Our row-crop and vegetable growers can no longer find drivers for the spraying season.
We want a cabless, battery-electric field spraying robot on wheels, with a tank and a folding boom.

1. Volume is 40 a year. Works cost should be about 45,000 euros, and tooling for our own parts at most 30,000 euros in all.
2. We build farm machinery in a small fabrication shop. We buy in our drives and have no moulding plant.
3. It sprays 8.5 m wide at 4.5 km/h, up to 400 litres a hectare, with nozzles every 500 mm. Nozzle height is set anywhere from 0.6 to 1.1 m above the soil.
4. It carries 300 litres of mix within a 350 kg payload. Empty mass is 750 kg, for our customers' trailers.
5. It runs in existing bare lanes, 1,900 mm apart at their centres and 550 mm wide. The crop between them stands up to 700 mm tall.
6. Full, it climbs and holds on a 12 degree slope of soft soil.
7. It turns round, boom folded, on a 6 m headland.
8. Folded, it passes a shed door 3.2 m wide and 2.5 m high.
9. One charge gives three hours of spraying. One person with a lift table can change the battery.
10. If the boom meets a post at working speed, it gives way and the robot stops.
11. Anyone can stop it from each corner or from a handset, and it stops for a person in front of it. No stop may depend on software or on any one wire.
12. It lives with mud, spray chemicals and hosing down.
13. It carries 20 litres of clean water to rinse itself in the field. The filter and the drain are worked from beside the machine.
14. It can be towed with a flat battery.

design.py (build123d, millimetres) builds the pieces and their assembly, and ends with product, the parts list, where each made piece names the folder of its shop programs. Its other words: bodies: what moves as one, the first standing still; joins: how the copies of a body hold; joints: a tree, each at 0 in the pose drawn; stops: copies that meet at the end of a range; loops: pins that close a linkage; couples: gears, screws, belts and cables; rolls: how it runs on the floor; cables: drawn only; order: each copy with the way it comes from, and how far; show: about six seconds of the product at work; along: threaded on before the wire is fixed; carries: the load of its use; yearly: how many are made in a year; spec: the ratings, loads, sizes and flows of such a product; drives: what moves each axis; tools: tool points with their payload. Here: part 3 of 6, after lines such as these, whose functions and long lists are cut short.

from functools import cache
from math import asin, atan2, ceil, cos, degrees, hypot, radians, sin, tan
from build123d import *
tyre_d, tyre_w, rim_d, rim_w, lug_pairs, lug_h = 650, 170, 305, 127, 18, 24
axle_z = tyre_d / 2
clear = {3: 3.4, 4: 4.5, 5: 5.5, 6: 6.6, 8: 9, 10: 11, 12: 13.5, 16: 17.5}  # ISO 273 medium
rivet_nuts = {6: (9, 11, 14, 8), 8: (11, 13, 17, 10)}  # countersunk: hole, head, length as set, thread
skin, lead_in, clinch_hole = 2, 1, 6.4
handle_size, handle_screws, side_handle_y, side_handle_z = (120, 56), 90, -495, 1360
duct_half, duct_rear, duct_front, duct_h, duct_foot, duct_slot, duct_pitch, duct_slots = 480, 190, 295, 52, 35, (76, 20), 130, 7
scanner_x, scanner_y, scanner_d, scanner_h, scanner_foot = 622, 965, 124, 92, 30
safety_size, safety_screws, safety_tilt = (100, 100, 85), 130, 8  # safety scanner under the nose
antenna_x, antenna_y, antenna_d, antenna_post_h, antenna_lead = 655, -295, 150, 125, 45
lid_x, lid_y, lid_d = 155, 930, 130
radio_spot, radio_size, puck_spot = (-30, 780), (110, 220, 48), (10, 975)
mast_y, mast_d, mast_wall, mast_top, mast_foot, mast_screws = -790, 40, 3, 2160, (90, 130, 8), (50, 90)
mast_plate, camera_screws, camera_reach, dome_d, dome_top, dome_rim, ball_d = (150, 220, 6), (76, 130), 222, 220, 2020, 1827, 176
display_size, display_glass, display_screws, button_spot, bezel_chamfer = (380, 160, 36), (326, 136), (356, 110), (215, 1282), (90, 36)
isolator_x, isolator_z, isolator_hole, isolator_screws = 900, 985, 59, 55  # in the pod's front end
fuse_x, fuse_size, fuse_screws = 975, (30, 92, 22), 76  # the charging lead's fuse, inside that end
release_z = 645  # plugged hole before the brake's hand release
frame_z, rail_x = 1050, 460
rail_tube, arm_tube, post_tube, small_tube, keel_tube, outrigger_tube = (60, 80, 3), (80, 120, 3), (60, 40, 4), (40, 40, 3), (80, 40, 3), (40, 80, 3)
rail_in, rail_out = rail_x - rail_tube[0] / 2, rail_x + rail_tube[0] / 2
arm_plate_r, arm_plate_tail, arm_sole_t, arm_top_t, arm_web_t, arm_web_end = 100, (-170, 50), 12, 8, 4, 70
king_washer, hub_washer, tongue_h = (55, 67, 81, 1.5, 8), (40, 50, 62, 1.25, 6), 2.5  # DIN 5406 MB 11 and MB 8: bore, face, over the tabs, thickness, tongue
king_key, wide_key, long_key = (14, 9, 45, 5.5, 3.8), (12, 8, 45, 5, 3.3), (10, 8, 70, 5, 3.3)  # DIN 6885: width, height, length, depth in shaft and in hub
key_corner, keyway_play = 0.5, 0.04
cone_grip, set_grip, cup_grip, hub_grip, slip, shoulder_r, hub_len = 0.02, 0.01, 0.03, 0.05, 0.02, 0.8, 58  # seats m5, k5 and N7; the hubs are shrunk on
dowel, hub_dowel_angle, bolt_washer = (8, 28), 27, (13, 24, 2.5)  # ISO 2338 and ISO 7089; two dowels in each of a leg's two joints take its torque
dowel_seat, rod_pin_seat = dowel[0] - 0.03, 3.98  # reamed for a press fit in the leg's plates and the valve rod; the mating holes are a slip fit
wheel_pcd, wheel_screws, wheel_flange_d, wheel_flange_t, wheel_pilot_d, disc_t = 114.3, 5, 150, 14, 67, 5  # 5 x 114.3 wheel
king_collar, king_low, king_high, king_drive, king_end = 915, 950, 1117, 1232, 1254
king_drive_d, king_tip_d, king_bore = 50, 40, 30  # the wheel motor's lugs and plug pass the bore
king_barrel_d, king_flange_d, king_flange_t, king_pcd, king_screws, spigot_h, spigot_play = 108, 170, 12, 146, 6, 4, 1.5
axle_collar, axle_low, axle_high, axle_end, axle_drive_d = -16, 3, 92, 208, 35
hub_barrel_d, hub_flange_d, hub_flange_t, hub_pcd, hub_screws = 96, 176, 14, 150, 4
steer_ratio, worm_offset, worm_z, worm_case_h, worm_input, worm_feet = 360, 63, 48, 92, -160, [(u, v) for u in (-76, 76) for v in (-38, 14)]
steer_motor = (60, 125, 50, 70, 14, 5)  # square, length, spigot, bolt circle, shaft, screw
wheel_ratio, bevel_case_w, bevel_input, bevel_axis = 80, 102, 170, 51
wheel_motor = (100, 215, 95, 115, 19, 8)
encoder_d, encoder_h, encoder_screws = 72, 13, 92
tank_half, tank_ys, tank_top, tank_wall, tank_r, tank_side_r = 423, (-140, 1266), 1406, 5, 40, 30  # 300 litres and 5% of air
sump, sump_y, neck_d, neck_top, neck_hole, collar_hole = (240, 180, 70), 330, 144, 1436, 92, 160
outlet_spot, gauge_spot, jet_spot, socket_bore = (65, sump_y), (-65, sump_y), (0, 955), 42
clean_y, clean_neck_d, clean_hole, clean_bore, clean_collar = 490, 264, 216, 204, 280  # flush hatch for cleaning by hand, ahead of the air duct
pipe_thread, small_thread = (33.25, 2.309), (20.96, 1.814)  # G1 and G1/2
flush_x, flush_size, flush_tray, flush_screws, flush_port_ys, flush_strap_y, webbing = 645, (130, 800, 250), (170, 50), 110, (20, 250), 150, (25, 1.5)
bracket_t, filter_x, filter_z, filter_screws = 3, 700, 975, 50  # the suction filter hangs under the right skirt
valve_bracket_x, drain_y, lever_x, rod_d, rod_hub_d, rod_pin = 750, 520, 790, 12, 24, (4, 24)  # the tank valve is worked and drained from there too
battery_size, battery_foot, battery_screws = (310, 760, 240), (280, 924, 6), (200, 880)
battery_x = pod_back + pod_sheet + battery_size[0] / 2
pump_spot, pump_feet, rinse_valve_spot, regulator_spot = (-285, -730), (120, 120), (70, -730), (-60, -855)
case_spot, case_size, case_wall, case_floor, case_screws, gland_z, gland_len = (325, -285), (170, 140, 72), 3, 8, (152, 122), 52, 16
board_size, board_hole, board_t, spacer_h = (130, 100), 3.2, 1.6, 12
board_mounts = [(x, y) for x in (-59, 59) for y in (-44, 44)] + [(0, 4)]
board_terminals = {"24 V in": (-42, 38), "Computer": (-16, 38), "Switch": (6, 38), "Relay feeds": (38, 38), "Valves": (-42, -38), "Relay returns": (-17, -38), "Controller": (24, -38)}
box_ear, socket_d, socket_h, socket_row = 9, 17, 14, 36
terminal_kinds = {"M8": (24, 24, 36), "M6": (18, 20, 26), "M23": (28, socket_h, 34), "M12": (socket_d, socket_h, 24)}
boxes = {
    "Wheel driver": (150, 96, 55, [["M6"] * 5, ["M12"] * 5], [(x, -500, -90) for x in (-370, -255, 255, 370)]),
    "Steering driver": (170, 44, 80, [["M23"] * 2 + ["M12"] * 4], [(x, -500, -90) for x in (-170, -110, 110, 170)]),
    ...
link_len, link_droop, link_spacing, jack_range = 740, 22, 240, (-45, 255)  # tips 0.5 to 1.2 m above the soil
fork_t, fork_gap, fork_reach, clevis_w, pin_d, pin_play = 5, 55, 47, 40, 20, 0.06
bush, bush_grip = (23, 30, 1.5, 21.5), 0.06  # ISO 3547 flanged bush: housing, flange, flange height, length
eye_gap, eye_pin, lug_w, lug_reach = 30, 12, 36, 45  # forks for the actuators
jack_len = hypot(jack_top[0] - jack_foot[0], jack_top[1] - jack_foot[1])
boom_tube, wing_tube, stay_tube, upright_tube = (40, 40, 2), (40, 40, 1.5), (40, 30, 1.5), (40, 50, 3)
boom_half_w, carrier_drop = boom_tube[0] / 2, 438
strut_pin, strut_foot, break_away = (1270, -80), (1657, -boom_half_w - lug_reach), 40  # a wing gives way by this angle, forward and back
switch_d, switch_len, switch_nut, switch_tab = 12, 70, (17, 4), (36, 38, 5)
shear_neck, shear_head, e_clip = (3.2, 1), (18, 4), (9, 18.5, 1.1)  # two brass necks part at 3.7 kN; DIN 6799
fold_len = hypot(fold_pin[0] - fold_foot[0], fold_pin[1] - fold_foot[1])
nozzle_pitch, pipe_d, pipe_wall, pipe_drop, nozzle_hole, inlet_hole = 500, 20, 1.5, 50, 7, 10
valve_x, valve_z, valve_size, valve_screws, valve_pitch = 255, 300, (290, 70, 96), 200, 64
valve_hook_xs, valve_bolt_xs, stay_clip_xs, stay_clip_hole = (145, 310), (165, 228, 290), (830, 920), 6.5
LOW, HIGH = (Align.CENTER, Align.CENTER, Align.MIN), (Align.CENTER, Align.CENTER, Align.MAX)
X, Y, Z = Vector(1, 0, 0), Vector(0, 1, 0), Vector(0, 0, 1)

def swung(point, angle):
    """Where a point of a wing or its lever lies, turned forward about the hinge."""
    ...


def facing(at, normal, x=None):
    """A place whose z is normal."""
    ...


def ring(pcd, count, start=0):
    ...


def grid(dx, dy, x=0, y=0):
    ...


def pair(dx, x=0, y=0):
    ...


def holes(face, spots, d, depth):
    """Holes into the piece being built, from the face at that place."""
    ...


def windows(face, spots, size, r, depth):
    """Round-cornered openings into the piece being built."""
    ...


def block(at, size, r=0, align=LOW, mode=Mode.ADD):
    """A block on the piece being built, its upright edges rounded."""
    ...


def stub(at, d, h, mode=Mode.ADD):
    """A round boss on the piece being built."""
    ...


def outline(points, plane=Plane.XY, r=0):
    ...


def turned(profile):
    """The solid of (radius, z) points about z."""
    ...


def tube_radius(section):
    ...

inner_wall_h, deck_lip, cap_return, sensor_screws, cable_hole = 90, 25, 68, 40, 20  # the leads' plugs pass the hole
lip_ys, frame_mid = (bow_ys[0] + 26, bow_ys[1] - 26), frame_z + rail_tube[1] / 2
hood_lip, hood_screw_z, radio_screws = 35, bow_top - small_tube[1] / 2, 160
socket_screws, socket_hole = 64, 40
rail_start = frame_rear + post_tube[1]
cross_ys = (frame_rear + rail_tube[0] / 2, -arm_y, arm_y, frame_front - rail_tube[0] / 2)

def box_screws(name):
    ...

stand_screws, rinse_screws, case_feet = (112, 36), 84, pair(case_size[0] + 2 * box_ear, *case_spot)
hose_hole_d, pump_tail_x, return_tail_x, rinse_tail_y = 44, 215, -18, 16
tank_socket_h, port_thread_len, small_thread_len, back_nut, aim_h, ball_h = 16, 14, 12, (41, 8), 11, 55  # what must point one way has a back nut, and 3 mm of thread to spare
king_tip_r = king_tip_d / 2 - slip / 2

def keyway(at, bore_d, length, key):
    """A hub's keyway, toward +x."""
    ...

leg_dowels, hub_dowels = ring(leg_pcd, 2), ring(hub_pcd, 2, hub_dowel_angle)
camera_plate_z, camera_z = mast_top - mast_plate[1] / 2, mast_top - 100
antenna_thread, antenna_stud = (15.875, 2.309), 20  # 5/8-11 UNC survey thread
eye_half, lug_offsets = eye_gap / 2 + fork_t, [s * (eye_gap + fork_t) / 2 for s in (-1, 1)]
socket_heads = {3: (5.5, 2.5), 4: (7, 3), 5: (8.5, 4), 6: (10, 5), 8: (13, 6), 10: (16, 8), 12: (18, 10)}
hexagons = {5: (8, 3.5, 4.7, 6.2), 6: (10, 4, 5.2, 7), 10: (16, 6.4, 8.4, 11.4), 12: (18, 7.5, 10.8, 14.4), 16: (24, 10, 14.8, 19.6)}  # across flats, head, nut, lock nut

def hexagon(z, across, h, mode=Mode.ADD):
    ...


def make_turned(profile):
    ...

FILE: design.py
def make_lock_nut(d):
    across, _, h, top = hexagons[d]
    with BuildPart() as nut:
        hexagon(0, across, h)
        stub(Pos(0, 0, h), 0.92 * across, top - h)
        stub(Pos(), d, top, Mode.SUBTRACT)
    return nut.part


def make_dowel(d, length):
    r, c = d / 2, d / 10
    return make_turned([(0, 0), (r - c, 0), (r, c), (r, length - c), (r - c, length), (0, length)])


def make_e_clip():
    groove, outside, t = e_clip
    with BuildPart() as clip:
        add(make_sleeve(groove, outside, t))
        block(Pos(outside / 2, 0), (outside, 0.84 * groove, t), mode=Mode.SUBTRACT)
    return clip.part


def make_sleeve(bore, outside, h):
    return make_turned([(bore / 2, 0), (outside / 2, 0), (outside / 2, h), (bore / 2, h)])


def make_clinch_nut():
    return make_turned([(2.5, -0.9), (clinch_hole / 2, -0.9), (clinch_hole / 2, 0), (4.35, 0), (4.35, 2), (2.5, 2)])


def make_rivet_nut(d):
    """As set in a wall of the frame."""
    hole, head, length, nut = rivet_nuts[d]
    r, bulge, wall = hole / 2, head / 2 + 0.5, small_tube[2]
    return make_turned([(r - 0.8, 0), (head / 2, 0), (r, r - head / 2), (r, -wall), (bulge, -wall), (bulge, -wall - 1.6), (r, -wall - 1.6), (r, -length), (d / 2, -length), (d / 2, nut - length), (r - 0.8, nut - length)])


def make_shaft_nut(nut):
    with BuildPart() as ringed:
        add(make_sleeve(*nut[:3]))
        with PolarLocations(nut[1] / 2, 4):
            Box(6, 7, nut[2], align=LOW, mode=Mode.SUBTRACT)
    return ringed.part


def make_tab_washer(washer, nut):
    """Its tongue lies in the shaft's slot, and one tab is bent up into the nut; the other tabs are drawn flat"""
    bore, face, tips, t, tongue = washer
    with BuildPart() as lock:
        add(make_sleeve(bore, face, t))
        block(Pos(bore / 2, 0), (2 * tongue_h, tongue, t))
        for k in range(1, 17):
            block(Rot(0, 0, 360 * k / 17) * Pos((face + tips) / 4 - 1, 0), ((tips - face) / 2 + 2, 5, t))
        block(Pos(nut[1] / 2 - 4.5, 0), (6, 5, t))
        block(Pos(nut[1] / 2 - 1.5 - t / 2, 0), (t, 5, 6))
    return lock.part


def raceway(bearing, z):
    return bearing[1] / 2 - 3.5 - (z - bearing[2] + bearing[4]) * tan(radians(15))


def make_cup(bearing):
    _, outside, width, _, cup = bearing
    return make_turned([(raceway(bearing, width - cup), width - cup), (outside / 2, width - cup), (outside / 2, width - 1), (outside / 2 - 1, width), (raceway(bearing, width), width)])


def make_cone(bearing):
    """Inner ring with its rollers; it stands on its broad face."""
    r, h, play = bearing[0] / 2, bearing[3], 0.04
    return make_turned([(r, 1), (r + 1, 0), (r + 8, 0), (r + 8, 3), (raceway(bearing, 3) - play, 3), (raceway(bearing, h - 1) - play, h - 1), (r + 5, h - 1), (r + 5, h), (r, h)])


def make_lip_seal(seal):
    r, outer, h = seal[0] / 2, seal[1] / 2, seal[2]
    return make_turned([(r + 1, 0), (outer, 0), (outer, h), (outer - 2.5, h), (outer - 2.5, 2.5), (r + 3, 2.5), (r + 3, h - 2), (r, h - 2), (r, h - 4)])


def make_key(size):
    with BuildPart() as key:
        with BuildSketch():
            SlotOverall(size[2], size[0])
        extrude(amount=size[1])
        chamfer(key.edges().filter_by(Plane.XY), key_corner)
    return key.part


def make_bush():
    outside, flange, h, length = bush[0] + bush_grip, *bush[1:]
    return make_turned([(pin_d / 2, h), (flange / 2, h), (flange / 2, 0), (outside / 2, 0), (outside / 2, h - length), (pin_d / 2, h - length)])


eye_grip, eye_stud = 2 * eye_half + 0.2, 16


def make_shoulder_screw():
    with BuildPart() as screw:
        revolve(outline([(0, 9), (9, 9), (9, 0), (eye_pin / 2 - 0.02, 0), (eye_pin / 2 - 0.02, -eye_grip), (5, -eye_grip), (5, -eye_grip - eye_stud), (0, -eye_grip - eye_stud)], Plane.XZ), Axis.Z)
        hexagon(4, 6, 5, Mode.SUBTRACT)
    return screw.part


def make_eye_bolt():
    with BuildPart() as eye:
        revolve(outline([(0, -27), (8, -27), (8, 0), (17.5, 0), (17.5, 6), (11, 13), (0, 13)], Plane.XZ), Axis.Z)
        with Locations(Pos(0, 0, 30.5) * Rot(90, 0, 0)):
            Torus(24.5, 7)
    return eye.part


plug_rib_zs = (-3, -7, -11)  # the ribs as the tube bends them


def make_tube_plug(section):
    w, h, wall = section
    with BuildPart() as plug:
        block(Pos(), (w, h, 2.5), tube_radius(section))
        block(Pos(), (w - 2 * wall - 3, h - 2 * wall - 3, 14), 2, HIGH)
        for z in plug_rib_zs:
            block(Pos(0, 0, z), (w - 2 * wall, h - 2 * wall, 1), tube_radius(section) - wall, HIGH)
        block(Pos(), (w - 2 * wall - 7, h - 2 * wall - 7, 14), 1, HIGH, Mode.SUBTRACT)
    return plug.part


def make_mast_plug():
    r = mast_d / 2 - mast_wall
    ribs = [point for z in plug_rib_zs for point in ((r - 1.5, z), (r, z), (r, z - 1), (r - 1.5, z - 1))]
    return make_turned([(0, 2.5), (mast_d / 2, 2.5), (mast_d / 2, 0), (r - 1.5, 0), *ribs, (r - 1.5, -14), (r - 3.5, -14), (r - 3.5, 0), (0, 0)])


def make_spacer():
    with BuildPart() as spacer:
        hexagon(0, 5.5, spacer_h)
        stub(Rot(180, 0, 0), 3, 5)
        holes(Pos(0, 0, spacer_h), [(0, 0)], 3, 8)
    return spacer.part


def make_grommet(hole, bore, wall=skin):
    r, lip = hole / 2, min(hole / 30, 1)
    return make_turned([(bore / 2, 2), (r + 2, 2), (r + 2, 0), (r, 0), (r, -wall), (r + lip, -wall), (r + lip, -wall - 2), (bore / 2, -wall - 2)])


def make_slot_grommet():
    (w, h), r = duct_slot, duct_slot[1] / 2 - 1
    with BuildPart() as grommet:
        block(Pos(), (w + 4, h + 4, 2), r + 2)
        block(Pos(), (w, h, skin), r, HIGH)
        block(Pos(0, 0, -skin), (w + 1.4, h + 1.4, 2), r + 0.7, HIGH)
        windows(Pos(0, 0, 2), [(0, 0)], (w - 2, h - 2), r - 1, skin + 4)
    return grommet.part


cable_clip_z = 6


def make_cable_clip():
    r, wall = stay_clip_hole / 2, stay_tube[2]
    with BuildPart() as clip:
        block(Pos(), (20, 18, 2 * cable_clip_z), 3)
        revolve(outline([(2.2, 0), (r, 0), (r, -wall), (r + 0.3, -wall), (r - 0.5, -7), (2.2, -7)], Plane.XZ), Axis.Z)
        block(Pos(), (2, 2 * stay_clip_hole, 7), align=HIGH, mode=Mode.SUBTRACT)
        holes(facing((10, 0, cable_clip_z), X), [(0, 0)], 5, 20)
    return clip.part


def make_pad(size):
    with BuildPart() as pad:
        block(Pos(), size)
    return pad.part


# ================================================================ Wheels and drives

rim_flange_r = rim_d / 2 + 16


def make_tyre():
    """6.50-12 with chevron lugs, about z; pneumatic, but drawn full and without its valve"""
    r, w, bead, crown = tyre_d / 2, tyre_w / 2, rim_w / 2, tyre_d / 2 - lug_h
    with BuildPart() as lugs:
        with BuildSketch(Plane.YZ.offset(crown - 45)):
            with Locations(Pos(0, w / 2 - 2) * Rot(0, 0, 52)):
                RectangleRounded(1.5 * w, 24, 5)
        extrude(amount=lug_h + 45)
        with BuildSketch(Plane.XZ) as tread:
            with BuildLine():
                Polyline((r - 10, -w + 3), (crown - 32, -w + 3), (crown - 8, 0), (crown - 32, w - 3), (r - 10, w - 3))
                Polyline((r - 10, w - 3), (r, w / 2), (r, -w / 2), (r - 10, -w + 3))
            make_face()
        revolve(tread.sketch, Axis.Z, mode=Mode.INTERSECT)
    with BuildPart() as tyre:
        with BuildSketch(Plane.XZ) as casing:
            with BuildLine():
                Polyline((rim_flange_r + 2, -bead), (rim_d / 2, -bead), (rim_d / 2, bead), (rim_flange_r + 2, bead))
                ThreePointArc((rim_flange_r + 2, bead), (crown - 65, w), (crown - 14, w - 16))
                ThreePointArc((crown - 14, w - 16), (crown, 0), (crown - 14, 16 - w))
                ThreePointArc((crown - 14, 16 - w), (crown - 65, -w), (rim_flange_r + 2, -bead))
            make_face()
        revolve(casing.sketch, Axis.Z)
        add([Rot(0, 0, 180 * k / lug_pairs) * Rot(180 * k, 0, 0) * lugs.part for k in range(2 * lug_pairs)])
    return tyre.part


disc_x = axle_collar - wheel_flange_t


def make_rim():
    r, w, hub = rim_d / 2, rim_w / 2, wheel_pilot_d / 2 + 0.1
    with BuildPart() as rim:
        revolve(outline([(rim_flange_r, -w), (r, -w), (r, -22), (r - 16, -12), (r - 16, 22), (r, 32), (r, w), (rim_flange_r, w), (rim_flange_r, w + 4), (r - 4, w + 4), (r - 4, 35), (r - 20, 25), (r - 20, -4),
                         (wheel_flange_d / 2 + 8, disc_x), (hub + 1, disc_x), (hub, disc_x - 1), (hub, disc_x - disc_t), (wheel_flange_d / 2 + 10, disc_x - disc_t), (r - 20, -12), (r - 4, -25), (r - 4, -w - 4), (rim_flange_r, -w - 4)], Plane.XZ), Axis.Z)
        holes(Pos(0, 0, disc_x), ring(wheel_pcd, wheel_screws, 36), clear[12], disc_t)
        holes(Pos(0, 0, 0), ring(216, wheel_screws), 26, 40)
    return rim.part


motor_flange_t, motor_spigot_h = 10, 3


def shaft_len(motor):
    return 2 * motor[4] + 2


def motor_key(motor, at, play=0, mode=Mode.ADD):
    with Locations(at * Pos(motor[4] / 2, 0, -8 + 8 * bool(play))):
        Box(4 + play, 5 + play, shaft_len(motor) - 10 + 10 * bool(play), align=HIGH, mode=mode)


def terminal_post(mouth, kind):
    """A keyed socket, or a stud with its nut on an insulator, that ends at that place."""
    across, h, _ = terminal_kinds[kind]
    foot, stud = mouth * Pos(0, 0, -h), {"M6": 6, "M8": 8}.get(kind)
    stub(foot, across, stud or h)
    if stud:
        stub(foot, stud, h)
        with BuildSketch(Plane(foot).offset(stud)) as nut:
            RegularPolygon(socket_heads[stud][0] / 2, 6, major_radius=False)
        extrude(nut.sketch, stud)


def motor_terminals(motor):
    """Kind and mouth of each: three phase studs and a plug for brake and encoder on a wheel motor, one plug for all on a steering motor."""
    kinds, spots = (["M6"] * 3 + ["M12"], ring(44, 4, 45)) if motor == wheel_motor else (["M23"], [(0, 0)])
    return [(kind, Pos(*spot, motor[1] + terminal_kinds[kind][1])) for kind, spot in zip(kinds, spots)]


def make_motor(motor):
    """Case and stator, with the brake and encoder housing and the terminals at its far end."""
    side, length, spigot, pcd, shaft, screw = motor
    r = side / 2 - 0.5
    with BuildPart() as case:
        block(Pos(), (side, side, motor_flange_t), side / 12)
        revolve(outline([(shaft / 2 + 0.04, -motor_spigot_h), (spigot / 2, -motor_spigot_h), (spigot / 2, 0), (r, 0), (r, 0.62 * length), (r - 2, 0.62 * length), (r - 2, 0.8 * length), (r - 5, 0.8 * length),
                         (r - 5, length), (0, length), (0, 0)], Plane.XZ), Axis.Z)
        add(turned([(0, -5), (shaft / 2 + 0.04, -5), (shaft / 2 + 0.04, 20), (0.28 * side, 20), (0.28 * side, 0.56 * length), (shaft / 2 + 0.04, 0.56 * length), (shaft / 2 + 0.04, 0.68 * length),
                    (0.34 * side, 0.68 * length), (0.34 * side, 0.68 * length + 7), (shaft / 2 + 0.04, 0.68 * length + 7), (shaft / 2 + 0.04, 0.9 * length), (0, 0.9 * length)]), mode=Mode.SUBTRACT)
        holes(Pos(0, 0, motor_flange_t), ring(pcd, 4, 45), clear[screw], motor_flange_t)
        for kind, mouth in motor_terminals(motor):
            terminal_post(mouth, kind)
        if motor == wheel_motor:  # a quarter turn with a 6 mm key lifts the brake
            release = facing((0, -r - 1, release_z - axle_z - bevel_input), -Y)
            stub(release * Pos(0, 0, -8), 16, 8)
            with BuildSketch(Plane(release)) as key_socket:
                RegularPolygon(3, 6, major_radius=False)
            extrude(key_socket.sketch, -7, mode=Mode.SUBTRACT)
    return case.part


def make_rotor(motor):
    """Shaft, magnets and brake disc."""
    side, length, _, _, shaft, _ = motor
    r, core, disc = shaft / 2, 0.28 * side - 0.6, 0.34 * side - 1
    with BuildPart() as rotor:
        revolve(outline([(0, -shaft_len(motor)), (r, -shaft_len(motor)), (r, 20.2), (core, 20.2), (core, 0.56 * length - 0.2), (r, 0.56 * length - 0.2), (r, 0.68 * length + 0.5), (disc, 0.68 * length + 0.5),
                         (disc, 0.68 * length + 6.5), (r, 0.68 * length + 6.5), (r, 0.9 * length - 1), (0, 0.9 * length - 1)], Plane.XZ), Axis.Z)
        motor_key(motor, Pos())
    return rotor.part


def motor_seat(motor, at):
    """A reducer's input face: spigot recess and tapped holes."""
    holes(at, [(0, 0)], motor[2] + 0.05, motor_spigot_h + 1)
    holes(at, ring(motor[3], 4, 45), motor[5], 14)


def make_input_shaft(motor, at, profile):
    with BuildPart() as shaft:
        add(at * turned(profile))
        holes(at, [(0, 0)], motor[4] + slip, shaft_len(motor) + 2)
        motor_key(motor, at, 0.1, Mode.SUBTRACT)
    return shaft.part


worm_face, bevel_face, foot_t = facing((worm_input, worm_offset, worm_z), -X), facing((0, bevel_input, bevel_axis), Y), 12
worm_hub_r = king_drive_d / 2 + 10
worm_profile = [(0, -6), (12, -6), (12, -205), (8, -205), (8, -221), (0, -221)]
hand_end = facing((worm_input + 221, worm_offset, worm_z), X)  # the worm's outer end, outside its case
pinion_profile = [(0, -6), (30, -6), (30, -60), (16, -60), (16, -bevel_input + 56), (17.5, -bevel_input + 56), (13, -bevel_input + 40), (0, -bevel_input + 40)]


def make_steering_reducer():
    side, hub = steer_motor[0], worm_hub_r + 0.04
    with BuildPart() as case:
        stub(Pos(), 2 * arm_plate_r - 6, foot_t)
        stub(Pos(), 128, worm_case_h)
        stub(worm_face * Pos(0, 0, -215), 56, 160)
        block(worm_face, (side, side, 70), 4, HIGH)
        add(turned([(0, 0), (king_barrel_d / 2 + 0.05, 0), (king_barrel_d / 2 + 0.05, spigot_h + spigot_play), (hub, spigot_h + spigot_play), (hub, worm_z - 12.2), (54, worm_z - 12.2), (54, worm_z + 12.2), (hub, worm_z + 12.2), (hub, worm_case_h), (0, worm_case_h)]), mode=Mode.SUBTRACT)
        holes(worm_face, [(0, 0)], 24.08, 205.2)
        holes(worm_face, [(0, 0)], 16.08, 216)
        motor_seat(steer_motor, worm_face)
        holes(Pos(0, 0, foot_t), worm_feet, clear[8], foot_t)
        holes(Pos(0, 0, worm_case_h), pair(encoder_screws), 4, 10)
    return case.part


def make_worm_wheel():
    r, hub, bore = worm_offset - 12.5, worm_hub_r, king_drive_d / 2
    with BuildPart() as wheel:
        revolve(outline([(bore, 6), (hub, 6), (hub, worm_z - 12), (r, worm_z - 12), (r, worm_z + 12), (hub, worm_z + 12), (hub, worm_case_h - 1), (bore, worm_case_h - 1)], Plane.XZ), Axis.Z)
        keyway(Pos(), king_drive_d, worm_case_h, king_key)
    return wheel.part


def make_worm():
    """For towing, a 6 mm key turns it at its outer end."""
    with BuildPart() as worm:
        add(make_input_shaft(steer_motor, worm_face, worm_profile))
        with BuildSketch(Plane(hand_end)) as key_socket:
            RegularPolygon(3, 6, major_radius=False)
        extrude(key_socket.sketch, -12, mode=Mode.SUBTRACT)
    return worm.part


def make_wheel_reducer():
    side = wheel_motor[0]
    with BuildPart() as case:
        block(Pos(), (150, 150, foot_t), 12)
        stub(Pos(), 124, bevel_case_w)
        stub(bevel_face * Pos(0, 0, -120), 70, 40)
        stub(bevel_face * Pos(0, 0, -90), side - 2, 80)
        block(bevel_face, (side, side, 18), 8, HIGH)
        add(turned([(0, 0), (hub_barrel_d / 2 + 0.05, 0), (hub_barrel_d / 2 + 0.05, spigot_h + spigot_play), (28.04, spigot_h + spigot_play), (28.04, 17.8), (59, 17.8), (59, 86), (28.04, 86), (28.04, bevel_case_w - 3), (0, bevel_case_w - 3)]), mode=Mode.SUBTRACT)
        holes(bevel_face, [(0, 0)], 32.08, bevel_input - 50)
        holes(bevel_face, [(0, 0)], 60.08, 60.2)
        motor_seat(wheel_motor, bevel_face)
        holes(Pos(0, 0, foot_t), ring(hub_pcd, hub_screws, 45), clear[12], foot_t)
        holes(Pos(0, 0, foot_t), hub_dowels, dowel[0], foot_t)
    return case.part


def make_crown_wheel():
    bore = axle_drive_d / 2
    with BuildPart() as wheel:
        revolve(outline([(bore, 6), (28, 6), (28, 18), (56, 18), (56, bevel_axis - 18.2), (40, bevel_axis - 13.7), (28, bevel_axis - 18), (28, bevel_case_w - 3.2), (bore, bevel_case_w - 3.2)], Plane.XZ), Axis.Z)
        keyway(Pos(), axle_drive_d, bevel_case_w, long_key)
    return wheel.part


def make_pinion():
    return make_input_shaft(wheel_motor, bevel_face, pinion_profile)


encoder_grub = facing((0, king_tip_r + 6, king_end - king_drive - 4), Y)
encoder_plug = facing((0, -encoder_d / 2 - 8, encoder_h / 2 + 2), -Y)


def make_encoder():
    with BuildPart() as encoder:
        stub(Pos(), encoder_d, encoder_h + 2)
        block(Pos(), (encoder_screws + 12, 14, 3), 4)
        stub(encoder_plug * Pos(0, 0, -14), 12, 14)
        stub(Pos(), king_drive_d + 2.08, encoder_h + 2, Mode.SUBTRACT)
        holes(Pos(0, 0, 3), pair(encoder_screws), clear[4], 3)
    return encoder.part


def make_encoder_hub():
    with BuildPart() as hub:
        add(make_sleeve(king_tip_d, king_drive_d + 2, king_end - king_drive))
        chamfer(hub.edges().filter_by(GeomType.CIRCLE).group_by(SortBy.RADIUS)[0], lead_in)
        holes(encoder_grub, [(0, 0)], 4, 8)
    return hub.part


def make_set_screw():
    with BuildPart() as screw:
        stub(Pos(0, 0, -6), 4, 6)
        hexagon(-2.5, 2, 2.5, Mode.SUBTRACT)
    return screw.part


def eye(z, way, r, neck):
    """An actuator's eye, its pin along y, its neck toward way."""
    with BuildSketch(Plane.XZ) as lug:
        with Locations((0, z)):
            Circle(r)
            with Locations((0, way * neck / 2)):
                Rectangle(2 * r, neck)
            Circle(eye_pin / 2 + 0.02, mode=Mode.SUBTRACT)
    extrude(lug.sketch, eye_gap / 2 - 0.5, both=True)


jack_tube_end, jack_plug, fold_tube_end = jack_len + jack_range[0] - 42, facing((62, 0, 270), Z), fold_len - 42
fold_plug = facing((28, 0, 50), X)


def make_lift_actuator():
    with BuildPart() as case:
        eye(0, 1, 15, 46)
        block(Pos(33, 0, 44), (130, 72, 66), 30)
        stub(Pos(0, 0, 110), 50, jack_tube_end - 110)
        stub(Pos(62, 0, 110), 63, 150)
        stub(jack_plug * Pos(0, 0, -10), socket_d, 10)
        holes(Pos(0, 0, jack_tube_end), [(0, 0)], 30.08, jack_tube_end - 54)
    return case.part


def make_lift_rod():
    with BuildPart() as rod:
        eye(jack_len, -1, 15, 42)
        stub(Pos(0, 0, 54 - jack_range[0]), 30, jack_len - 42 - 54 + jack_range[0] + 1)
    return rod.part


def make_fold_actuator():
    with BuildPart() as case:
        eye(0, 1, 12, 30)
        stub(Pos(0, 0, 28), 40, fold_tube_end - 28)
        stub(fold_plug * Pos(0, 0, -12), 12, 12)
        holes(Pos(0, 0, fold_tube_end), [(0, 0)], 20.08, fold_tube_end - 70)
    return case.part


def make_fold_rod():
    with BuildPart() as rod:
        eye(fold_len, -1, 12, 20)
        stub(Pos(0, 0, 70), 20, fold_len - 70 - 18)
    return rod.part


strut_len = (Vector(strut_foot) - Vector(strut_pin)).length
strut_range = [round((swung(strut_foot, s * break_away) - Vector(strut_pin)).length - strut_len) for s in (-1, 1)]
strut_tube_end, piston_z, piston_h = strut_len + strut_range[0] - 42, 160, 20


def make_gas_strut():
    with BuildPart() as case:
        eye(0, 1, 12, 30)
        stub(Pos(0, 0, 28), 28, strut_tube_end - 28)
        stub(Pos(0, 0, piston_z + strut_range[0]), 22.08, piston_h + strut_range[1] - strut_range[0], Mode.SUBTRACT)
        holes(Pos(0, 0, strut_tube_end), [(0, 0)], 14.08, strut_tube_end - piston_z)
    return case.part


def make_strut_rod():
    with BuildPart() as rod:
        eye(strut_len, -1, 12, 20)
        stub(Pos(0, 0, piston_z), 14, strut_len - piston_z - 18)
        stub(Pos(0, 0, piston_z), 22, piston_h)
    return rod.part


# ================================================================ Liquid circuit


def barb(at, d, length, bore=0):
    """A hose tail that ends at that place."""
    add(at * turned([(0, -length), (d / 2, -length), (d / 2, -14), (d / 2 + 1, -14), (d / 2 - 0.5, 0), (0, 0)]))
    if bore:
        holes(at, [(0, 0)], bore, length)


valve_tail, valve_drain, valve_stem = facing((0, 78, ball_h), Y), facing((0, -78, ball_h), -Y), facing((34, 0, ball_h), X)
stem_profile = [(0, 0), (6, 0), (6, -9), (8, -9), (8, -12), (0, -12)]  # its collar keeps the stem in
stem_h, rod_seat = 28, 20
rod_start = outlet_spot[0] + valve_stem.position.X + stem_h - rod_seat
rod_len = lever_x + rod_seat - rod_start
rod_pins = [facing((0, -rod_hub_d / 2, z), -Y) for z in (rod_seat / 2, rod_len - rod_seat / 2)]
gauge_plug, return_tail, drain_tail = facing((0, 26, 42), Y), facing((62, 0, 17), X), facing((0, 0, -56), -Z)
jet_inlet, rinse_inlet, check_tail = facing((34, 0, 33), X), facing((34, 0, 17), X), Pos(0, 0, 66)
nose_d = 28  # passes a socket's thread, whose crests stand 30.3 apart


def make_tank_socket():
    r, bore = socket_bore / 2, pipe_thread[0] / 2
    return make_turned([(bore, -tank_wall), (r, -tank_wall), (r, 0), (r + 7, 0), (r + 7, 5), (r + 2, 6), (r + 2, tank_socket_h), (bore, tank_socket_h)])


def port_thread(d, h, free=0):
    """A body that is screwed into a tank socket, whose face is z = 0; free: its thread outside the socket, for a back nut."""
    stub(Pos(0, 0, -port_thread_len), pipe_thread[0], port_thread_len + free)
    stub(Pos(0, 0, free), d, h - free)


def make_back_nut():
    with BuildPart() as nut:
        hexagon(0, *back_nut)
        stub(Pos(), pipe_thread[0], back_nut[1], Mode.SUBTRACT)
    return nut.part


def make_tank_fitting():
    """Lets the regulator's return fall into the tank through air, so that nothing can run back."""
    with BuildPart() as fitting:
        port_thread(41, 34)
        barb(return_tail, 25, 48)
        holes(return_tail, [(0, 0)], 18, return_tail.position.X)
        stub(Pos(0, 0, -port_thread_len), 22, port_thread_len + 28, Mode.SUBTRACT)
    return fitting.part


def make_tank_valve():
    """Leads the sump to the pump, shuts it, or empties it through the drain hose."""
    with BuildPart() as valve:
        port_thread(50, ball_h + 26, aim_h)
        barb(valve_tail, 25, 60)
        barb(valve_drain, 25, 60)
        stub(valve_stem * Pos(0, 0, -20), 30, 20)
        holes(valve_tail, [(0, 0)], 18, valve_tail.position.Y)
        holes(valve_drain, [(0, 0)], 18, 60)
        stub(Pos(0, 0, -port_thread_len), 22, port_thread_len + ball_h + 11, Mode.SUBTRACT)
        add(valve_stem * turned(stem_profile), mode=Mode.SUBTRACT)
    return valve.part


def rod_socket(at):
    """Bore and cross hole for an end of the valve rod, which lies from z = 0 up."""
    stub(at, rod_d + 0.1, rod_seat, Mode.SUBTRACT)
    holes(at * rod_pins[0], [(0, 0)], *rod_pin)


def make_valve_stem():
    with BuildPart() as stem:
        add(turned(stem_profile))
        stub(Pos(), rod_hub_d, stem_h)
        rod_socket(Pos(0, 0, stem_h - rod_seat))
    return stem.part

def make_valve_rod():
    with BuildPart() as rod:
        Cylinder(rod_d / 2, rod_len, align=LOW)
        for pin in rod_pins:
            holes(pin, [(0, 0)], rod_pin_seat, rod_pin[1])
    return rod.part


def make_valve_lever():
    with BuildPart() as lever:
        stub(Pos(), rod_hub_d, rod_seat)
        block(Pos(-40, 0, rod_seat - 9), (80, 20, 9), 8)
        rod_socket(Pos())
    return lever.part


def make_drain_coupling():
    """Takes a hose to the container for the residue; drawn with its cap on."""
    with BuildPart() as coupling:
        port_thread(48, 14)
        stub(Pos(0, 0, 14), 54, 38)
        block(Pos(0, 0, 20), (12, 72, 30), 3)
        barb(drain_tail, 25, 44)
        holes(drain_tail, [(0, 0)], 18, 96)
    return coupling.part


def make_level_sensor():
    """Reads the head of liquid over the sump's floor."""
    with BuildPart() as sensor:
        port_thread(41, 12)
        stub(Pos(), 27, 55)
        stub(gauge_plug * Pos(0, 0, -20), 14, 20)
    return sensor.part


def small_inlet(face):
    """A G1/2 port for a check valve, and its way to the body's axis."""
    stub(face * Pos(0, 0, -face.position.X), 30, face.position.X)
    holes(face, [(0, 0)], small_thread[0], small_thread_len + 2)
    holes(face, [(0, 0)], 9, face.position.X)


def make_agitator():
    """Blows 15 litres a minute of the pump's flow along the floor, from the front to the sump."""
    nozzle = facing((0, nose_d / 2, -44), Y)
    with BuildPart() as jet:
        port_thread(41, 50, aim_h)
        stub(Pos(0, 0, -56), nose_d, 44)
        small_inlet(jet_inlet)
        stub(Pos(0, 0, -49), 9, 49 + jet_inlet.position.Z + 5, Mode.SUBTRACT)
        holes(nozzle, [(0, 0)], 3.5, nose_d / 2)
    return jet.part


def make_rinse_nozzle():
    """Its head spins, and washes roof and walls; drawn as one piece"""
    with BuildPart() as nozzle:
        port_thread(41, 34)
        revolve(outline([(0, 0), (8, 0), (8, -66), (nose_d / 2, -72), (nose_d / 2, -94), (8, -100), (0, -100)], Plane.XZ), Axis.Z)
        small_inlet(rinse_inlet)
        stub(Pos(0, 0, -92), 9, 92 + rinse_inlet.position.Z + 5, Mode.SUBTRACT)
        for side, z in ((1, -78), (-1, -87)):
            holes(facing((0, side * nose_d / 2, z), Y * side), [(0, 0)], 2.5, nose_d / 2)
    return nozzle.part


def make_check_valve():
    """Its poppet and spring are left out"""
    with BuildPart() as valve:
        stub(Pos(0, 0, -small_thread_len), small_thread[0], small_thread_len)
        hexagon(0, 27, 10)
        stub(Pos(), 27, 36)
        barb(check_tail, 13, 32)
        holes(check_tail, [(0, 0)], 9, check_tail.position.Z + small_thread_len)
    return valve.part


ring_h, hatch_thread = 5, 20


def make_hatch_ring():
    r, out = clean_bore / 2, clean_hole / 2
    return make_turned([(r, ring_h), (out + 10, ring_h), (out + 10, 0), (out, 0), (out, ring_h - hatch_thread), (r, ring_h - hatch_thread)])


def make_hatch_lid():
    """Screws down into its ring, and has two sunk grips; its gasket is left out"""
    r, top, low = clean_bore / 2, ring_h + 3, ring_h - hatch_thread + 2
    with BuildPart() as lid:
        revolve(outline([(0, top), (r + 10, top), (r + 10, ring_h), (r, ring_h), (r, low), (0, low)], Plane.XZ), Axis.Z)
        windows(Pos(0, 0, top), pair(70), (50, 110), 16, 17)
    return lid.part


filler_d, filler_h, filler_thread, filler_pitch, basket_seat = 116, 20, 16, 4, 4


def make_filler_neck():
    r, out = neck_hole / 2, filler_d / 2
    return make_turned([(r - 4, -tank_wall), (r, -tank_wall), (r, 0), (out, 0), (out, filler_h), (out - 5, filler_h), (out - 5, basket_seat), (r - 4, basket_seat)])


def make_basket():
    """Hangs in the filler neck; its mesh is drawn as a wall"""
    r, rim, deep = neck_hole / 2 - 5, filler_d / 2 - 5.5, 180
    return make_turned([(r - 1, 2), (rim, 2), (rim, 0), (r, 0), (r - 7, -deep), (0, -deep), (0, 1 - deep), (r - 8, 1 - deep)])


def make_lid():
    """Screws down on its neck; its gasket is left out"""
    r, low = lid_d / 2, filler_h - filler_thread
    with BuildPart() as lid:
        revolve(outline([(0, filler_h), (filler_d / 2, filler_h), (filler_d / 2, low), (r, low), (r, filler_h), (r - 4, filler_h + 4), (0, filler_h + 7)], Plane.XZ), Axis.Z)
        block(Pos(0, 0, filler_h + 2), (72, 12, 14), 4)
    return lid.part


port_z = 78
pump_in, pump_out, pump_plug = facing((pump_tail_x, 0, -54), -Z), facing((130, 0, 180), Z), facing((-95, 0, port_z + 68), Z)
bowl_y, selector_y = 50, 135
filter_in, filter_flush, filter_out = facing((-76, selector_y, 0), -X), facing((0, selector_y + 76, 0), Y), facing((-88, bowl_y, 0), -X)
regulator_in, regulator_out, regulator_back, regulator_plug = facing((0, 0, 150), Z), facing((0, -75, 70), -Y), facing((return_tail_x, 0, -52), -Z), facing((-48, 0, 70), -X)
regulator_jet, rinse_valve_in, rinse_valve_plug = facing((66, 0, 70), X), facing((0, -60, 70), -Y), Pos(0, 0, 204)
to_agitator, to_rinse = [facing((0, s * rinse_tail_y, -52), -Z) for s in (1, -1)]


def make_pump():
    with BuildPart() as pump:
        block(Pos(), (pump_feet[0] + 24, pump_feet[1] + 24, 6), 10)
        block(Pos(), (90, 70, 40))
        stub(facing((-130, 0, port_z), X), 102, 210)
        stub(facing((80, 0, port_z), X), 136, 100)
        stub(pump_plug * Pos(0, 0, -24), socket_d, 24)
        stub(facing((180, 0, port_z), X), 36, pump_tail_x - 180 + 18)
        barb(pump_in, 25, port_z + 54, 18)
        barb(pump_out, 19, 42, 13)
        holes(Pos(0, 0, 6), grid(*pump_feet), clear[6], 6)
    return pump.part


def make_filter():
    """Its back is y = 0 and its bowl unscrews downward; the lever under its valve chooses tank, shut or clean water."""
    with BuildPart() as strainer:
        block(Pos(0, bowl_y, -24), (84, 2 * bowl_y, 48), 8)
        add(Pos(0, bowl_y) * turned([(0, -24), (46, -24), (46, -42), (38, -42), (35, -118), (0, -124)]))
        stub(facing((0, bowl_y, 0), Y), 38, selector_y - bowl_y)
        stub(Pos(0, selector_y, -28), 60, 52)
        block(Pos(34, selector_y, -28), (92, 22, 10), 8, HIGH)
        for tail in (filter_in, filter_flush, filter_out):
            barb(tail, 25, 52, 18)
        holes(facing((0, 0, 0), -Y), pair(filter_screws), 8, 18)
    return strainer.part


def make_rinse_valve():
    """Sends the regulator's side outlet to the agitator, or to the rinse nozzle."""
    with BuildPart() as valve:
        block(Pos(), (rinse_screws + 20, 64, 6), 10)
        revolve(outline([(0, 0), (30, 0), (30, 104), (35, 112), (35, 182), (28, 190), (0, 190)], Plane.XZ), Axis.Z)
        terminal_post(rinse_valve_plug, "M12")
        barb(rinse_valve_in, 13, 34, 9)
        for tail in (to_agitator, to_rinse):
            barb(tail, 13, 54, 9)
        holes(Pos(0, 0, 6), pair(rinse_screws), clear[6], 6)
    return valve.part


def make_regulator():
    with BuildPart() as valve:
        block(Pos(), [size + 20 for size in stand_screws] + [6], 10)
        block(Pos(), (84, 56, 110), 14)
        stub(regulator_plug * Pos(0, 0, -8), 30, 8)
        stub(facing((0, 26, 70), Y), 46, 22)
        barb(regulator_in, 19, 42, 13)
        barb(regulator_out, 19, 49, 13)
        barb(regulator_back, 25, 54, 18)
        barb(regulator_jet, 13, 26, 9)
        holes(Pos(0, 0, 6), grid(*stand_screws), clear[6], 6)
    return valve.part


flush_out, flush_in = [facing((0, y, -40), -Z) for y in flush_port_ys]
flush_r = 25


def make_flush_tank():
    with BuildPart() as tank:
        block(Pos(), flush_size, 30)
        fillet(tank.edges().group_by(Axis.Z)[-1], flush_r)
        block(Pos(0, 0, 4), (flush_size[0] - 8, flush_size[1] - 8, flush_size[2] - 22), 26, mode=Mode.SUBTRACT)
        barb(flush_out, 25, 44, 18)
        stub(flush_in * Pos(0, 0, -40), 24, 40)  # filling coupling, reached from below
        stub(Pos(0, 0, flush_size[2]), 24, 10)  # breather
    return tank.part


def make_flush_strap():
    """Drawn tight round the flush tank and its tray."""
    (w, t), half, top = webbing, flush_size[0] / 2, flush_size[2]
    with BuildPart() as strap:
        for grow, mode in ((t, Mode.ADD), (0, Mode.SUBTRACT)):
            with BuildSketch(Plane.XZ) as loop:
                add(outline([(-half - grow, -skin - grow), (half + grow, -skin - grow), (half + grow, top + grow), (-half - grow, top + grow)]))
                fillet(loop.vertices().group_by(Axis.Y)[-1], flush_r + grow)
            extrude(loop.sketch, w / 2, both=True, mode=mode)
        block(facing((0, 0, top), Z), (40, w + 8, 10), 3)  # cam buckle
    return strap.part


valve_ports = [facing((-130 + k * valve_pitch, 0, -valve_size[2] / 2 - 34), -Z) for k in range(3)]
valve_in, valve_plug, knob_place = facing((-valve_size[0] / 2 - 40, 0, 10), -X), facing((valve_size[0] / 2 + 10, 0, 0), X), facing((-55, -valve_size[1] / 2, -12), -Y)


def make_valve_block():
    length, deep, h = valve_size
    with BuildPart() as valves:
        block(facing((0, deep / 2, 0), -Y), (length, h, deep), 22)
        for k in range(5):
            stub(facing((k * 36 - 15, -deep / 2, 20 - 32 * (k % 2)), -Y), 24, 8)
        for port in valve_ports:
            barb(port, 10, 44, 7)
        barb(valve_in, 19, 42, 13)
        stub(valve_plug * Pos(0, 0, -12), 34, 12)
        holes(facing((0, deep / 2, 0), Y), pair(valve_screws), 6, 14)
        holes(knob_place, [(0, 0)], 10, 16)
    return valves.part


def make_valve_knob():
    return make_turned([(0, -15), (5, -15), (5, 0), (10, 0), (10, 8), (19, 10), (18, 30), (0, 32)])


clip_base, clip_w, saddle_port = 6, 34, facing((0, 0, -52), -Z)
pinch_face = facing((0, -clip_w / 2, boom_half_w - pipe_drop - 13), -Y)


def make_pipe_clip():
    """The pipe goes in from below; a screw across the mouth draws the jaws shut on it, so that the nozzles keep their aim."""
    drop = pipe_drop - boom_half_w
    with BuildPart() as clip:
        block(Pos(), (20, clip_w, drop + 22), 2, HIGH)
        holes(pinch_face, [(0, 0)], clear[5], clip_w)
        holes(facing((10, 0, -drop), X), [(0, 0)], pipe_d, 20)
        block(Pos(0, 0, -drop), (20, pipe_d, 22), align=HIGH, mode=Mode.SUBTRACT)
        holes(Pos(0, 0, -clip_base), [(0, 0)], 11, drop)
        holes(Pos(), [(0, 0)], 5.2, clip_base)
    return clip.part


def saddle():
    stub(facing((-16, 0, 0), X), 34, 32)
    holes(facing((16, 0, 0), X), [(0, 0)], pipe_d, 32)


def make_nozzle():
    """Hinged saddle, drip stop, bayonet cap and fan tip as one piece, without the saddle's screw and O-ring"""
    with BuildPart() as nozzle:
        revolve(outline([(0, -12), (12, -12), (12, -44), (16, -44), (16, -60), (7, -62), (5, -70), (0, -70)], Plane.XZ), Axis.Z)
        stub(facing((0, 0, -30), -Y), 20, 22)
        stub(facing((0, -22, -30), -Y), 30, 16)
        block(Pos(0, 0, -58), (46, 5, 12))
        saddle()
        holes(Pos(), [(0, 0)], nozzle_hole, 64)
        holes(Pos(), [(0, 0)], 1.5, 70)
    return nozzle.part


def make_hose_saddle():
    with BuildPart() as inlet:
        barb(saddle_port, 10, 40)
        saddle()
        holes(saddle_port, [(0, 0)], 7, 52)
    return inlet.part


def make_pipe_cap():
    return make_turned([(0, 0), (pipe_d / 2, 0), (pipe_d / 2, -18), (14, -18), (14, 6), (10, 12), (0, 12)])


# ================================================================ Electrics and sensors


def box_terminals(name):
    """Kind and mouth of each, row by row."""
    _, _, h, rows, _ = boxes[name]
    found = []
    for k, row in enumerate(rows):
        rooms = [terminal_kinds[kind][2] for kind in row]
        found += [(kind, Pos(sum(rooms[:n]) + (rooms[n] - sum(rooms)) / 2, (k - (len(rows) - 1) / 2) * socket_row, h + terminal_kinds[kind][1])) for n, kind in enumerate(row)]
    return found


def make_box(name):
    """A sealed, finned case on a foot flange, with its studs and keyed sockets on top."""
    length, width, h, rows, _ = boxes[name]
    with BuildPart() as case:
        block(Pos(), (length + 4 * box_ear - 4, width / 2, 3), 4)
        block(Pos(), (length, width, h), 5)
        for y in [s * y for s in (-1, 1) for y in range(socket_row * len(rows) // 2, width // 2 - 6, 8)]:
            block(Pos(0, y, h), (length, 4, 6), align=HIGH, mode=Mode.SUBTRACT)
        for kind, mouth in box_terminals(name):
            terminal_post(mouth, kind)
        holes(Pos(0, 0, 3), box_screws(name), clear[5], 3)
    return case.part


def gland(name):
    """At the mouth of the gland that stands beside one of the board's terminal blocks."""
    x, y = board_terminals[name]
    side = 1 if y > 0 else -1
    return facing((x, side * (case_size[1] / 2 + gland_len), gland_z), Y * side)


def make_board_case():
    """Keeps mist and wash water off the switching board."""
    length, width, h = case_size
    with BuildPart() as case:
        block(Pos(), (length + 4 * box_ear - 4, width / 2, 3), 4)
        block(Pos(), case_size, 9)
        block(Pos(0, 0, case_wall), (length - 2 * case_wall, width - 2 * case_wall, h), 9 - case_wall, mode=Mode.SUBTRACT)
        for spot in grid(*case_screws):
            stub(Pos(*spot), 14, h)
        for spot in board_mounts:
            stub(Pos(*spot), 8, case_floor)
        for name in board_terminals:
            stub(gland(name) * Pos(0, 0, -gland_len), 18, gland_len)
            holes(gland(name), [(0, 0)], 8, gland_len + case_wall)
        holes(Pos(0, 0, h), grid(*case_screws), 4, 12)
        holes(Pos(0, 0, case_floor), board_mounts, 3, 6.5)
        holes(Pos(0, 0, 3), pair(length + 2 * box_ear), clear[5], 3)
    return case.part


def make_case_lid():
    """Clear, so that the board's lamps and fuses show; its gasket is left out"""
    with BuildPart() as lid:
        block(Pos(), (*case_size[:2], case_wall), 9)
        holes(Pos(0, 0, case_wall), grid(*case_screws), clear[4], case_wall)
    return lid.part


battery_posts = [(kind, Pos(x, y, battery_size[2] + terminal_kinds[kind][1])) for kind, x, y in (("M8", 0, -300), ("M8", 0, -250), ("M6", fuse_x - battery_x, -330), ("M6", fuse_x - battery_x, 160))]


def make_battery():
    with BuildPart() as pack:
        block(Pos(), battery_size, 12)
        block(Pos(), battery_foot, 10)
        for kind, post in battery_posts:
            terminal_post(post, kind)
        for y in (-250, 250):  # pulls
            block(Pos(battery_size[0] / 2, y, 90), (70, 130, 14), 12)
            windows(Pos(battery_size[0] / 2 + 12.5, y, 104), [(0, 0)], (25, 106), 4, 14)
        holes(Pos(0, 0, battery_foot[2]), grid(*battery_screws), clear[8], battery_foot[2])
    return pack.part


panel_thread, stud_len = 22, 14


def make_panel_device(head, behind=stud_len):
    """A 22 mm device; head: its profile before the panel."""
    return make_turned([(0, -behind), (panel_thread / 2, -behind), (panel_thread / 2, 0), *head, (0, head[-1][1])])


stop_behind, lamp_behind = 32, 30
stop_head = [(15, 0), (15, 8), (9, 8), (9, 14), (20, 14), (20, 21), (16, 26), (6, 28)]
lamp_head, plug_head, button_head = [(15, 0), (15, 5), (12, 5), (10, 13), (4, 15)], [(15, 0), (14, 2.5)], [(26, 0), (26, 6), (20, 6), (19, 12)]
reset_head = [(15, 0), (15, 6), (11, 6), (11, 8)]


def make_ball_antenna():
    with BuildPart() as antenna:
        add(make_panel_device([(24, 0), (24, 8), (5, 14), (5, 112)]))
        with Locations((0, 0, 142)):
            Sphere(38)
    return antenna.part


def make_side_camera():
    with BuildPart() as camera:
        add(make_panel_device([(24, 0), (24, 12), (16, 16), (16, 26)]))
        block(Pos(0, 0, 26), (64, 58, 50), 14)
        stub(facing((30, 0, 51), X), 38, 16)
        stub(Pos(0, 0, 76), 40, 16)
    return camera.part


def make_handle():
    with BuildPart() as pull:
        block(Pos(), (*handle_size, 10), 6)
        block(Pos(0, 0, 2), (handle_screws - 16, handle_size[1] - 14, 8), 5, mode=Mode.SUBTRACT)
        holes(Rot(180, 0, 0), pair(handle_screws), 4, 8)
    return pull.part


charge_studs = [facing((x, 0, -24 - terminal_kinds["M6"][1]), -Z) for x in (-10, 10)]
fuse_studs = [Pos(0, y, fuse_size[2] + terminal_kinds["M6"][1]) for y in (-18, 18)]


def make_charge_socket():
    with BuildPart() as socket:
        block(Pos(), (84, 68, 10), 6)
        stub(Pos(0, 0, 10), 52, 8)
        stub(Pos(0, 0, -24), socket_hole - 1, 24)
        for stud in charge_studs:
            terminal_post(stud, "M6")
        holes(Rot(180, 0, 0), pair(socket_screws), 4, 8)
    return socket.part


def make_charge_fuse():
    with BuildPart() as holder:
        block(Pos(), fuse_size, 4)
        for stud in fuse_studs:
            terminal_post(stud, "M6")
        holes(Rot(0, 0, 90) * Rot(180, 0, 0), pair(fuse_screws), 4, 8)
    return holder.part


isolator_studs = [facing((x, 0, -20 - terminal_kinds["M8"][1]), -Z) for x in (-15, 15)]


def make_isolator():
    with BuildPart() as switch:
        block(Pos(), (72, 72, 12), 8)
        stub(Pos(0, 0, 12), 52, 8)
        block(Pos(0, 0, 20), (52, 12, 16), 4)
        stub(Pos(0, 0, -20), isolator_hole - 1, 20)
        for stud in isolator_studs:
            terminal_post(stud, "M8")
        holes(Rot(180, 0, 0), grid(isolator_screws, isolator_screws), 4, 8)
    return switch.part


display_plug = facing((120, 0, -display_size[2] - 8), -Z)


def make_display():
    with BuildPart() as display:
        block(Pos(), display_size, 6, HIGH)
        block(Pos(), (display_glass[0] - 1, display_glass[1] - 1, skin), 5)
        stub(display_plug * Pos(0, 0, -8), socket_d, 8)
        holes(Pos(), grid(*display_screws), 4, 12)
    return display.part


def make_wing_switch():
    """It senses at z = 0, and has its socket at the other end."""
    return make_turned([(0, 0), (switch_d / 2, 0), (switch_d / 2, -switch_len), (0, -switch_len)])


def make_switch_nut():
    with BuildPart() as nut:
        hexagon(0, *switch_nut)
        stub(Pos(), switch_d, switch_nut[1], Mode.SUBTRACT)
    return nut.part


safety_plug = facing((0, 0, -60), -Y)


def make_safety_scanner():
    """Hangs head down on the nose, and looks down toward the crop 3 m ahead; its bracket's back is y = 0."""
    width, deep, h = safety_size
    tilted = Pos(0, deep / 2 + 12, -40) * Rot(-safety_tilt, 0, 0)
    with BuildPart() as scanner:
        block(facing((0, 0, 0), Y), (safety_screws + 24, 60, 4), 6)
        block(facing((0, 0, 0), Y), (width - 20, 50, 30), 4)
        block(tilted, (width, deep, h), 14)
        add(tilted * turned([(0, 0), (44, 0), (36, -48), (0, -48)]))
        stub(safety_plug * Pos(0, 0, -36), terminal_kinds["M12"][0], 36)
        holes(facing((0, 4, 0), Y), pair(safety_screws), clear[6], 4)
    return scanner.part


def make_scanner_base():
    with BuildPart() as base:
        stub(Pos(), scanner_d - 12, scanner_foot)
        holes(Rot(180, 0, 0), pair(sensor_screws), 6, 14)
    return base.part


def make_scanner_head():
    with BuildPart() as head:
        stub(Pos(), scanner_d, scanner_h)
        fillet(head.edges().sort_by(Axis.Z)[-1], 10)
    return head.part


def make_antenna():
    r = antenna_d / 2
    with BuildPart() as antenna:
        with BuildSketch(Plane.XZ):
            with BuildLine():
                Polyline((0, 58), (0, antenna_stud + 3), (antenna_thread[0] / 2, antenna_stud + 3), (antenna_thread[0] / 2, 0), (18, 0), (24, 12), (r - 18, 12), (r, 26), (r, 31))
                ThreePointArc((r, 31), (r / 2, 51.5), (0, 58))
            make_face()
        revolve(axis=Axis.Z)
    return antenna.part


def make_radio():
    with BuildPart() as radio:
        block(Pos(), radio_size, 14)
        chamfer(radio.edges().group_by(Axis.Z)[-1], 8)
        holes(Rot(0, 0, 90) * Rot(180, 0, 0), pair(radio_screws), 4, 10)
    return radio.part


def make_puck():
    with BuildPart() as puck:
        block(Pos(), (110, 90, 44), 25)
        fillet(puck.edges().group_by(Axis.Z)[-1], 12)
        holes(Rot(180, 0, 0), [(0, 0)], 6, 14)
    return puck.part


dome_y, arm_face_y, dome_thread = mast_y - camera_reach, mast_y - mast_d / 2 - mast_plate[2], (47.8, 2.309)  # G1 1/2
ball_z, ball_slot = dome_rim - 24, 70


def make_camera_arm():
    """Wall arm of the dome camera; it hangs the dome on its z axis."""
    reach, plate = arm_face_y - dome_y, facing((0, arm_face_y - dome_y, camera_z), -Y)
    with BuildPart() as arm:
        block(plate, (camera_screws[0] + 24, camera_screws[1] + 30, 8), 8)
        extrude(outline([(reach - 4, camera_z + 72), (10, camera_z + 62), (-22, camera_z + 44), (-22, camera_z + 4), (60, camera_z + 4), (reach - 4, camera_z - 60)], Plane.YZ, 3), 25, both=True)
        revolve(outline([(0, dome_top), (34, dome_top), (34, camera_z + 40), (26, camera_z + 58), (0, camera_z + 64)], Plane.XZ), Axis.Z)
        holes(facing((0, 0, dome_top), -Z), [(0, 0)], dome_thread[0], 24)
        holes(plate * Pos(0, 0, 8), grid(*camera_screws), clear[6], 8)
    return arm.part


def make_dome():
    r, room = dome_d / 2, ball_d / 2 + 0.3
    with BuildPart() as dome:
        with BuildSketch(Plane.XZ):
            with BuildLine():
                Polyline((36, dome_top), (dome_thread[0] / 2, dome_top), (dome_thread[0] / 2, dome_top + 20), (0, dome_top + 20), (0, dome_rim + 60), (room, dome_rim + 60), (room, dome_rim), (r - 4, dome_rim), (r, dome_rim + 8), (r, dome_top - 105))
                ThreePointArc((r, dome_top - 105), (r - 21, dome_top - 40), (36, dome_top))
            make_face()
        revolve(axis=Axis.Z)
    return dome.part


def make_turret():
    r = ball_d / 2
    with BuildPart() as turret:
        with BuildSketch(Plane.XZ):
            with BuildLine():
                Polyline((0, ball_z - r), (0, dome_rim + 59.8), (r, dome_rim + 59.8), (r, ball_z))
                CenterArc((0, ball_z), r, -90, 90)
            make_face()
        revolve(axis=Axis.Z)
        stub(facing((-ball_slot / 2, 0, ball_z), X), ball_d + 2, ball_slot, Mode.SUBTRACT)
        stub(facing((-ball_slot / 2 - 12, 0, ball_z), X), 20.08, ball_slot + 24, Mode.SUBTRACT)
    return turret.part


def make_camera_head():
    with BuildPart() as head:
        Sphere(ball_d / 2 - 6.5)
        Box(ball_slot - 0.4, ball_d, ball_d, mode=Mode.INTERSECT)
        stub(facing((-ball_slot / 2 - 11, 0, 0), X), 20, ball_slot + 22)
        holes(facing((0, 0, 0), (0, 0.94, -0.34)) * Pos(0, 0, ball_d / 2), [(0, 0)], 44, 14)
    return head.part


# ================================================================ Where each copy stands, and the order of assembly
# Every screw in a tapped hole gets medium threadlocker, and the reducers' faces liquid gasket, which shuts the bearing housings; neither is listed as a join

places, bodies, joins = {}, {"frame": []}, []
HERE, TURNED = Location(), Rot(0, 0, 180)


def along(start, x, z):
    return Plane(start, x_dir=x, z_dir=z).location


def spread(face, spots):
    return [face * Pos(*spot) for spot in spots]


def join(kind, copies, *others):
    joins.extend([copy, other, kind] for copy in ([copies] if isinstance(copies, str) else copies) for other in others)


class Unit:
    """Pieces that go together at one place, in the order in which they are added. side = -1 lays it out mirrored in x."""

    def __init__(self, name, at=HERE, body="frame", side=1):
        self.name, self.at, self.body, self.side, self.steps = name, at, body, side, []

    def way(self, v):
        return (self.at * Pos(Vector(v))).position - self.at.position

    def world(self, v):
        return Vector(v.X * self.side, v.Y, v.Z)

    def point(self, p):
        return self.world((self.at * Pos(Vector(p))).position)

    def place(self, piece, spot=HERE, body=None):
        frame = Plane(self.at * spot)
        places.setdefault(piece, []).append(along(*[self.world(v) for v in (frame.origin, frame.x_dir, frame.z_dir)]))
        copy = f"{piece}-{len(places[piece])}"
        bodies.setdefault(body or self.body, []).append(copy)
        return copy

    def step(self, copies, way, travel):
        self.steps.append({"put": copies} | ({"from": [round(v, 5) for v in self.world(self.way(way)).normalized()], "travel": travel} if self.steps else {}))

    def put(self, piece, *spots, way=Z, travel=150, body=None):
        copies = [self.place(piece, spot, body) for spot in spots or [HERE]]
        self.step(copies, way, travel)
        return copies if len(copies) > 1 else copies[0]

    def drive(self, piece, *spots, travel=40, body=None, way=1):
        """Screws, nuts and plugs, each put in along its own axis."""
        return self.put(piece, *spots, way=Plane(spots[0]).z_dir * way, travel=travel, body=body)

    def together(self, parts, way=Z, travel=150):
        """The parts of one bought unit: (piece, place, body)."""
        copies = [self.place(*part) for part in parts]
        self.step(copies, way, travel)
        return copies

    def aside(self, name, at=HERE, body=None):
        return Unit(f"{self.name} {name}".strip(), self.at * at, body or self.body, self.side)

    def fit(self, unit, way=Z, travel=150):
        self.steps.append({"group": unit.name, "steps": unit.steps})
        self.step(["@" + unit.name], way, travel)
        if len(self.steps) == 2:
            self.steps[1] = {"put": ["@" + unit.name]}

    def panel_device(self, piece, face, grip=skin):
        device = self.drive(piece, face, travel=60)
        self.drive("Panel nut", face * Pos(0, 0, -grip) * Rot(180, 0, 0), travel=35)
        return device


def behind(face, depth):
    """On the far side of a wall, looking away from it."""
    return face * Pos(0, 0, -depth) * Rot(180, 0, 0)


robot = Unit("")
corners = {"rear left": (-1, -1), "rear right": (1, -1), "front left": (-1, 1), "front right": (1, 1)}

# ---- The frame is MIG welded in a jig, then coated
rails = {s: robot.put("Side rail", along((s * rail_x, rail_start, frame_mid), Y, Z)) for s in (-1, 1)}
rear_member = robot.put("Rear member", along((-rail_in, cross_ys[0], frame_mid), X, Z))
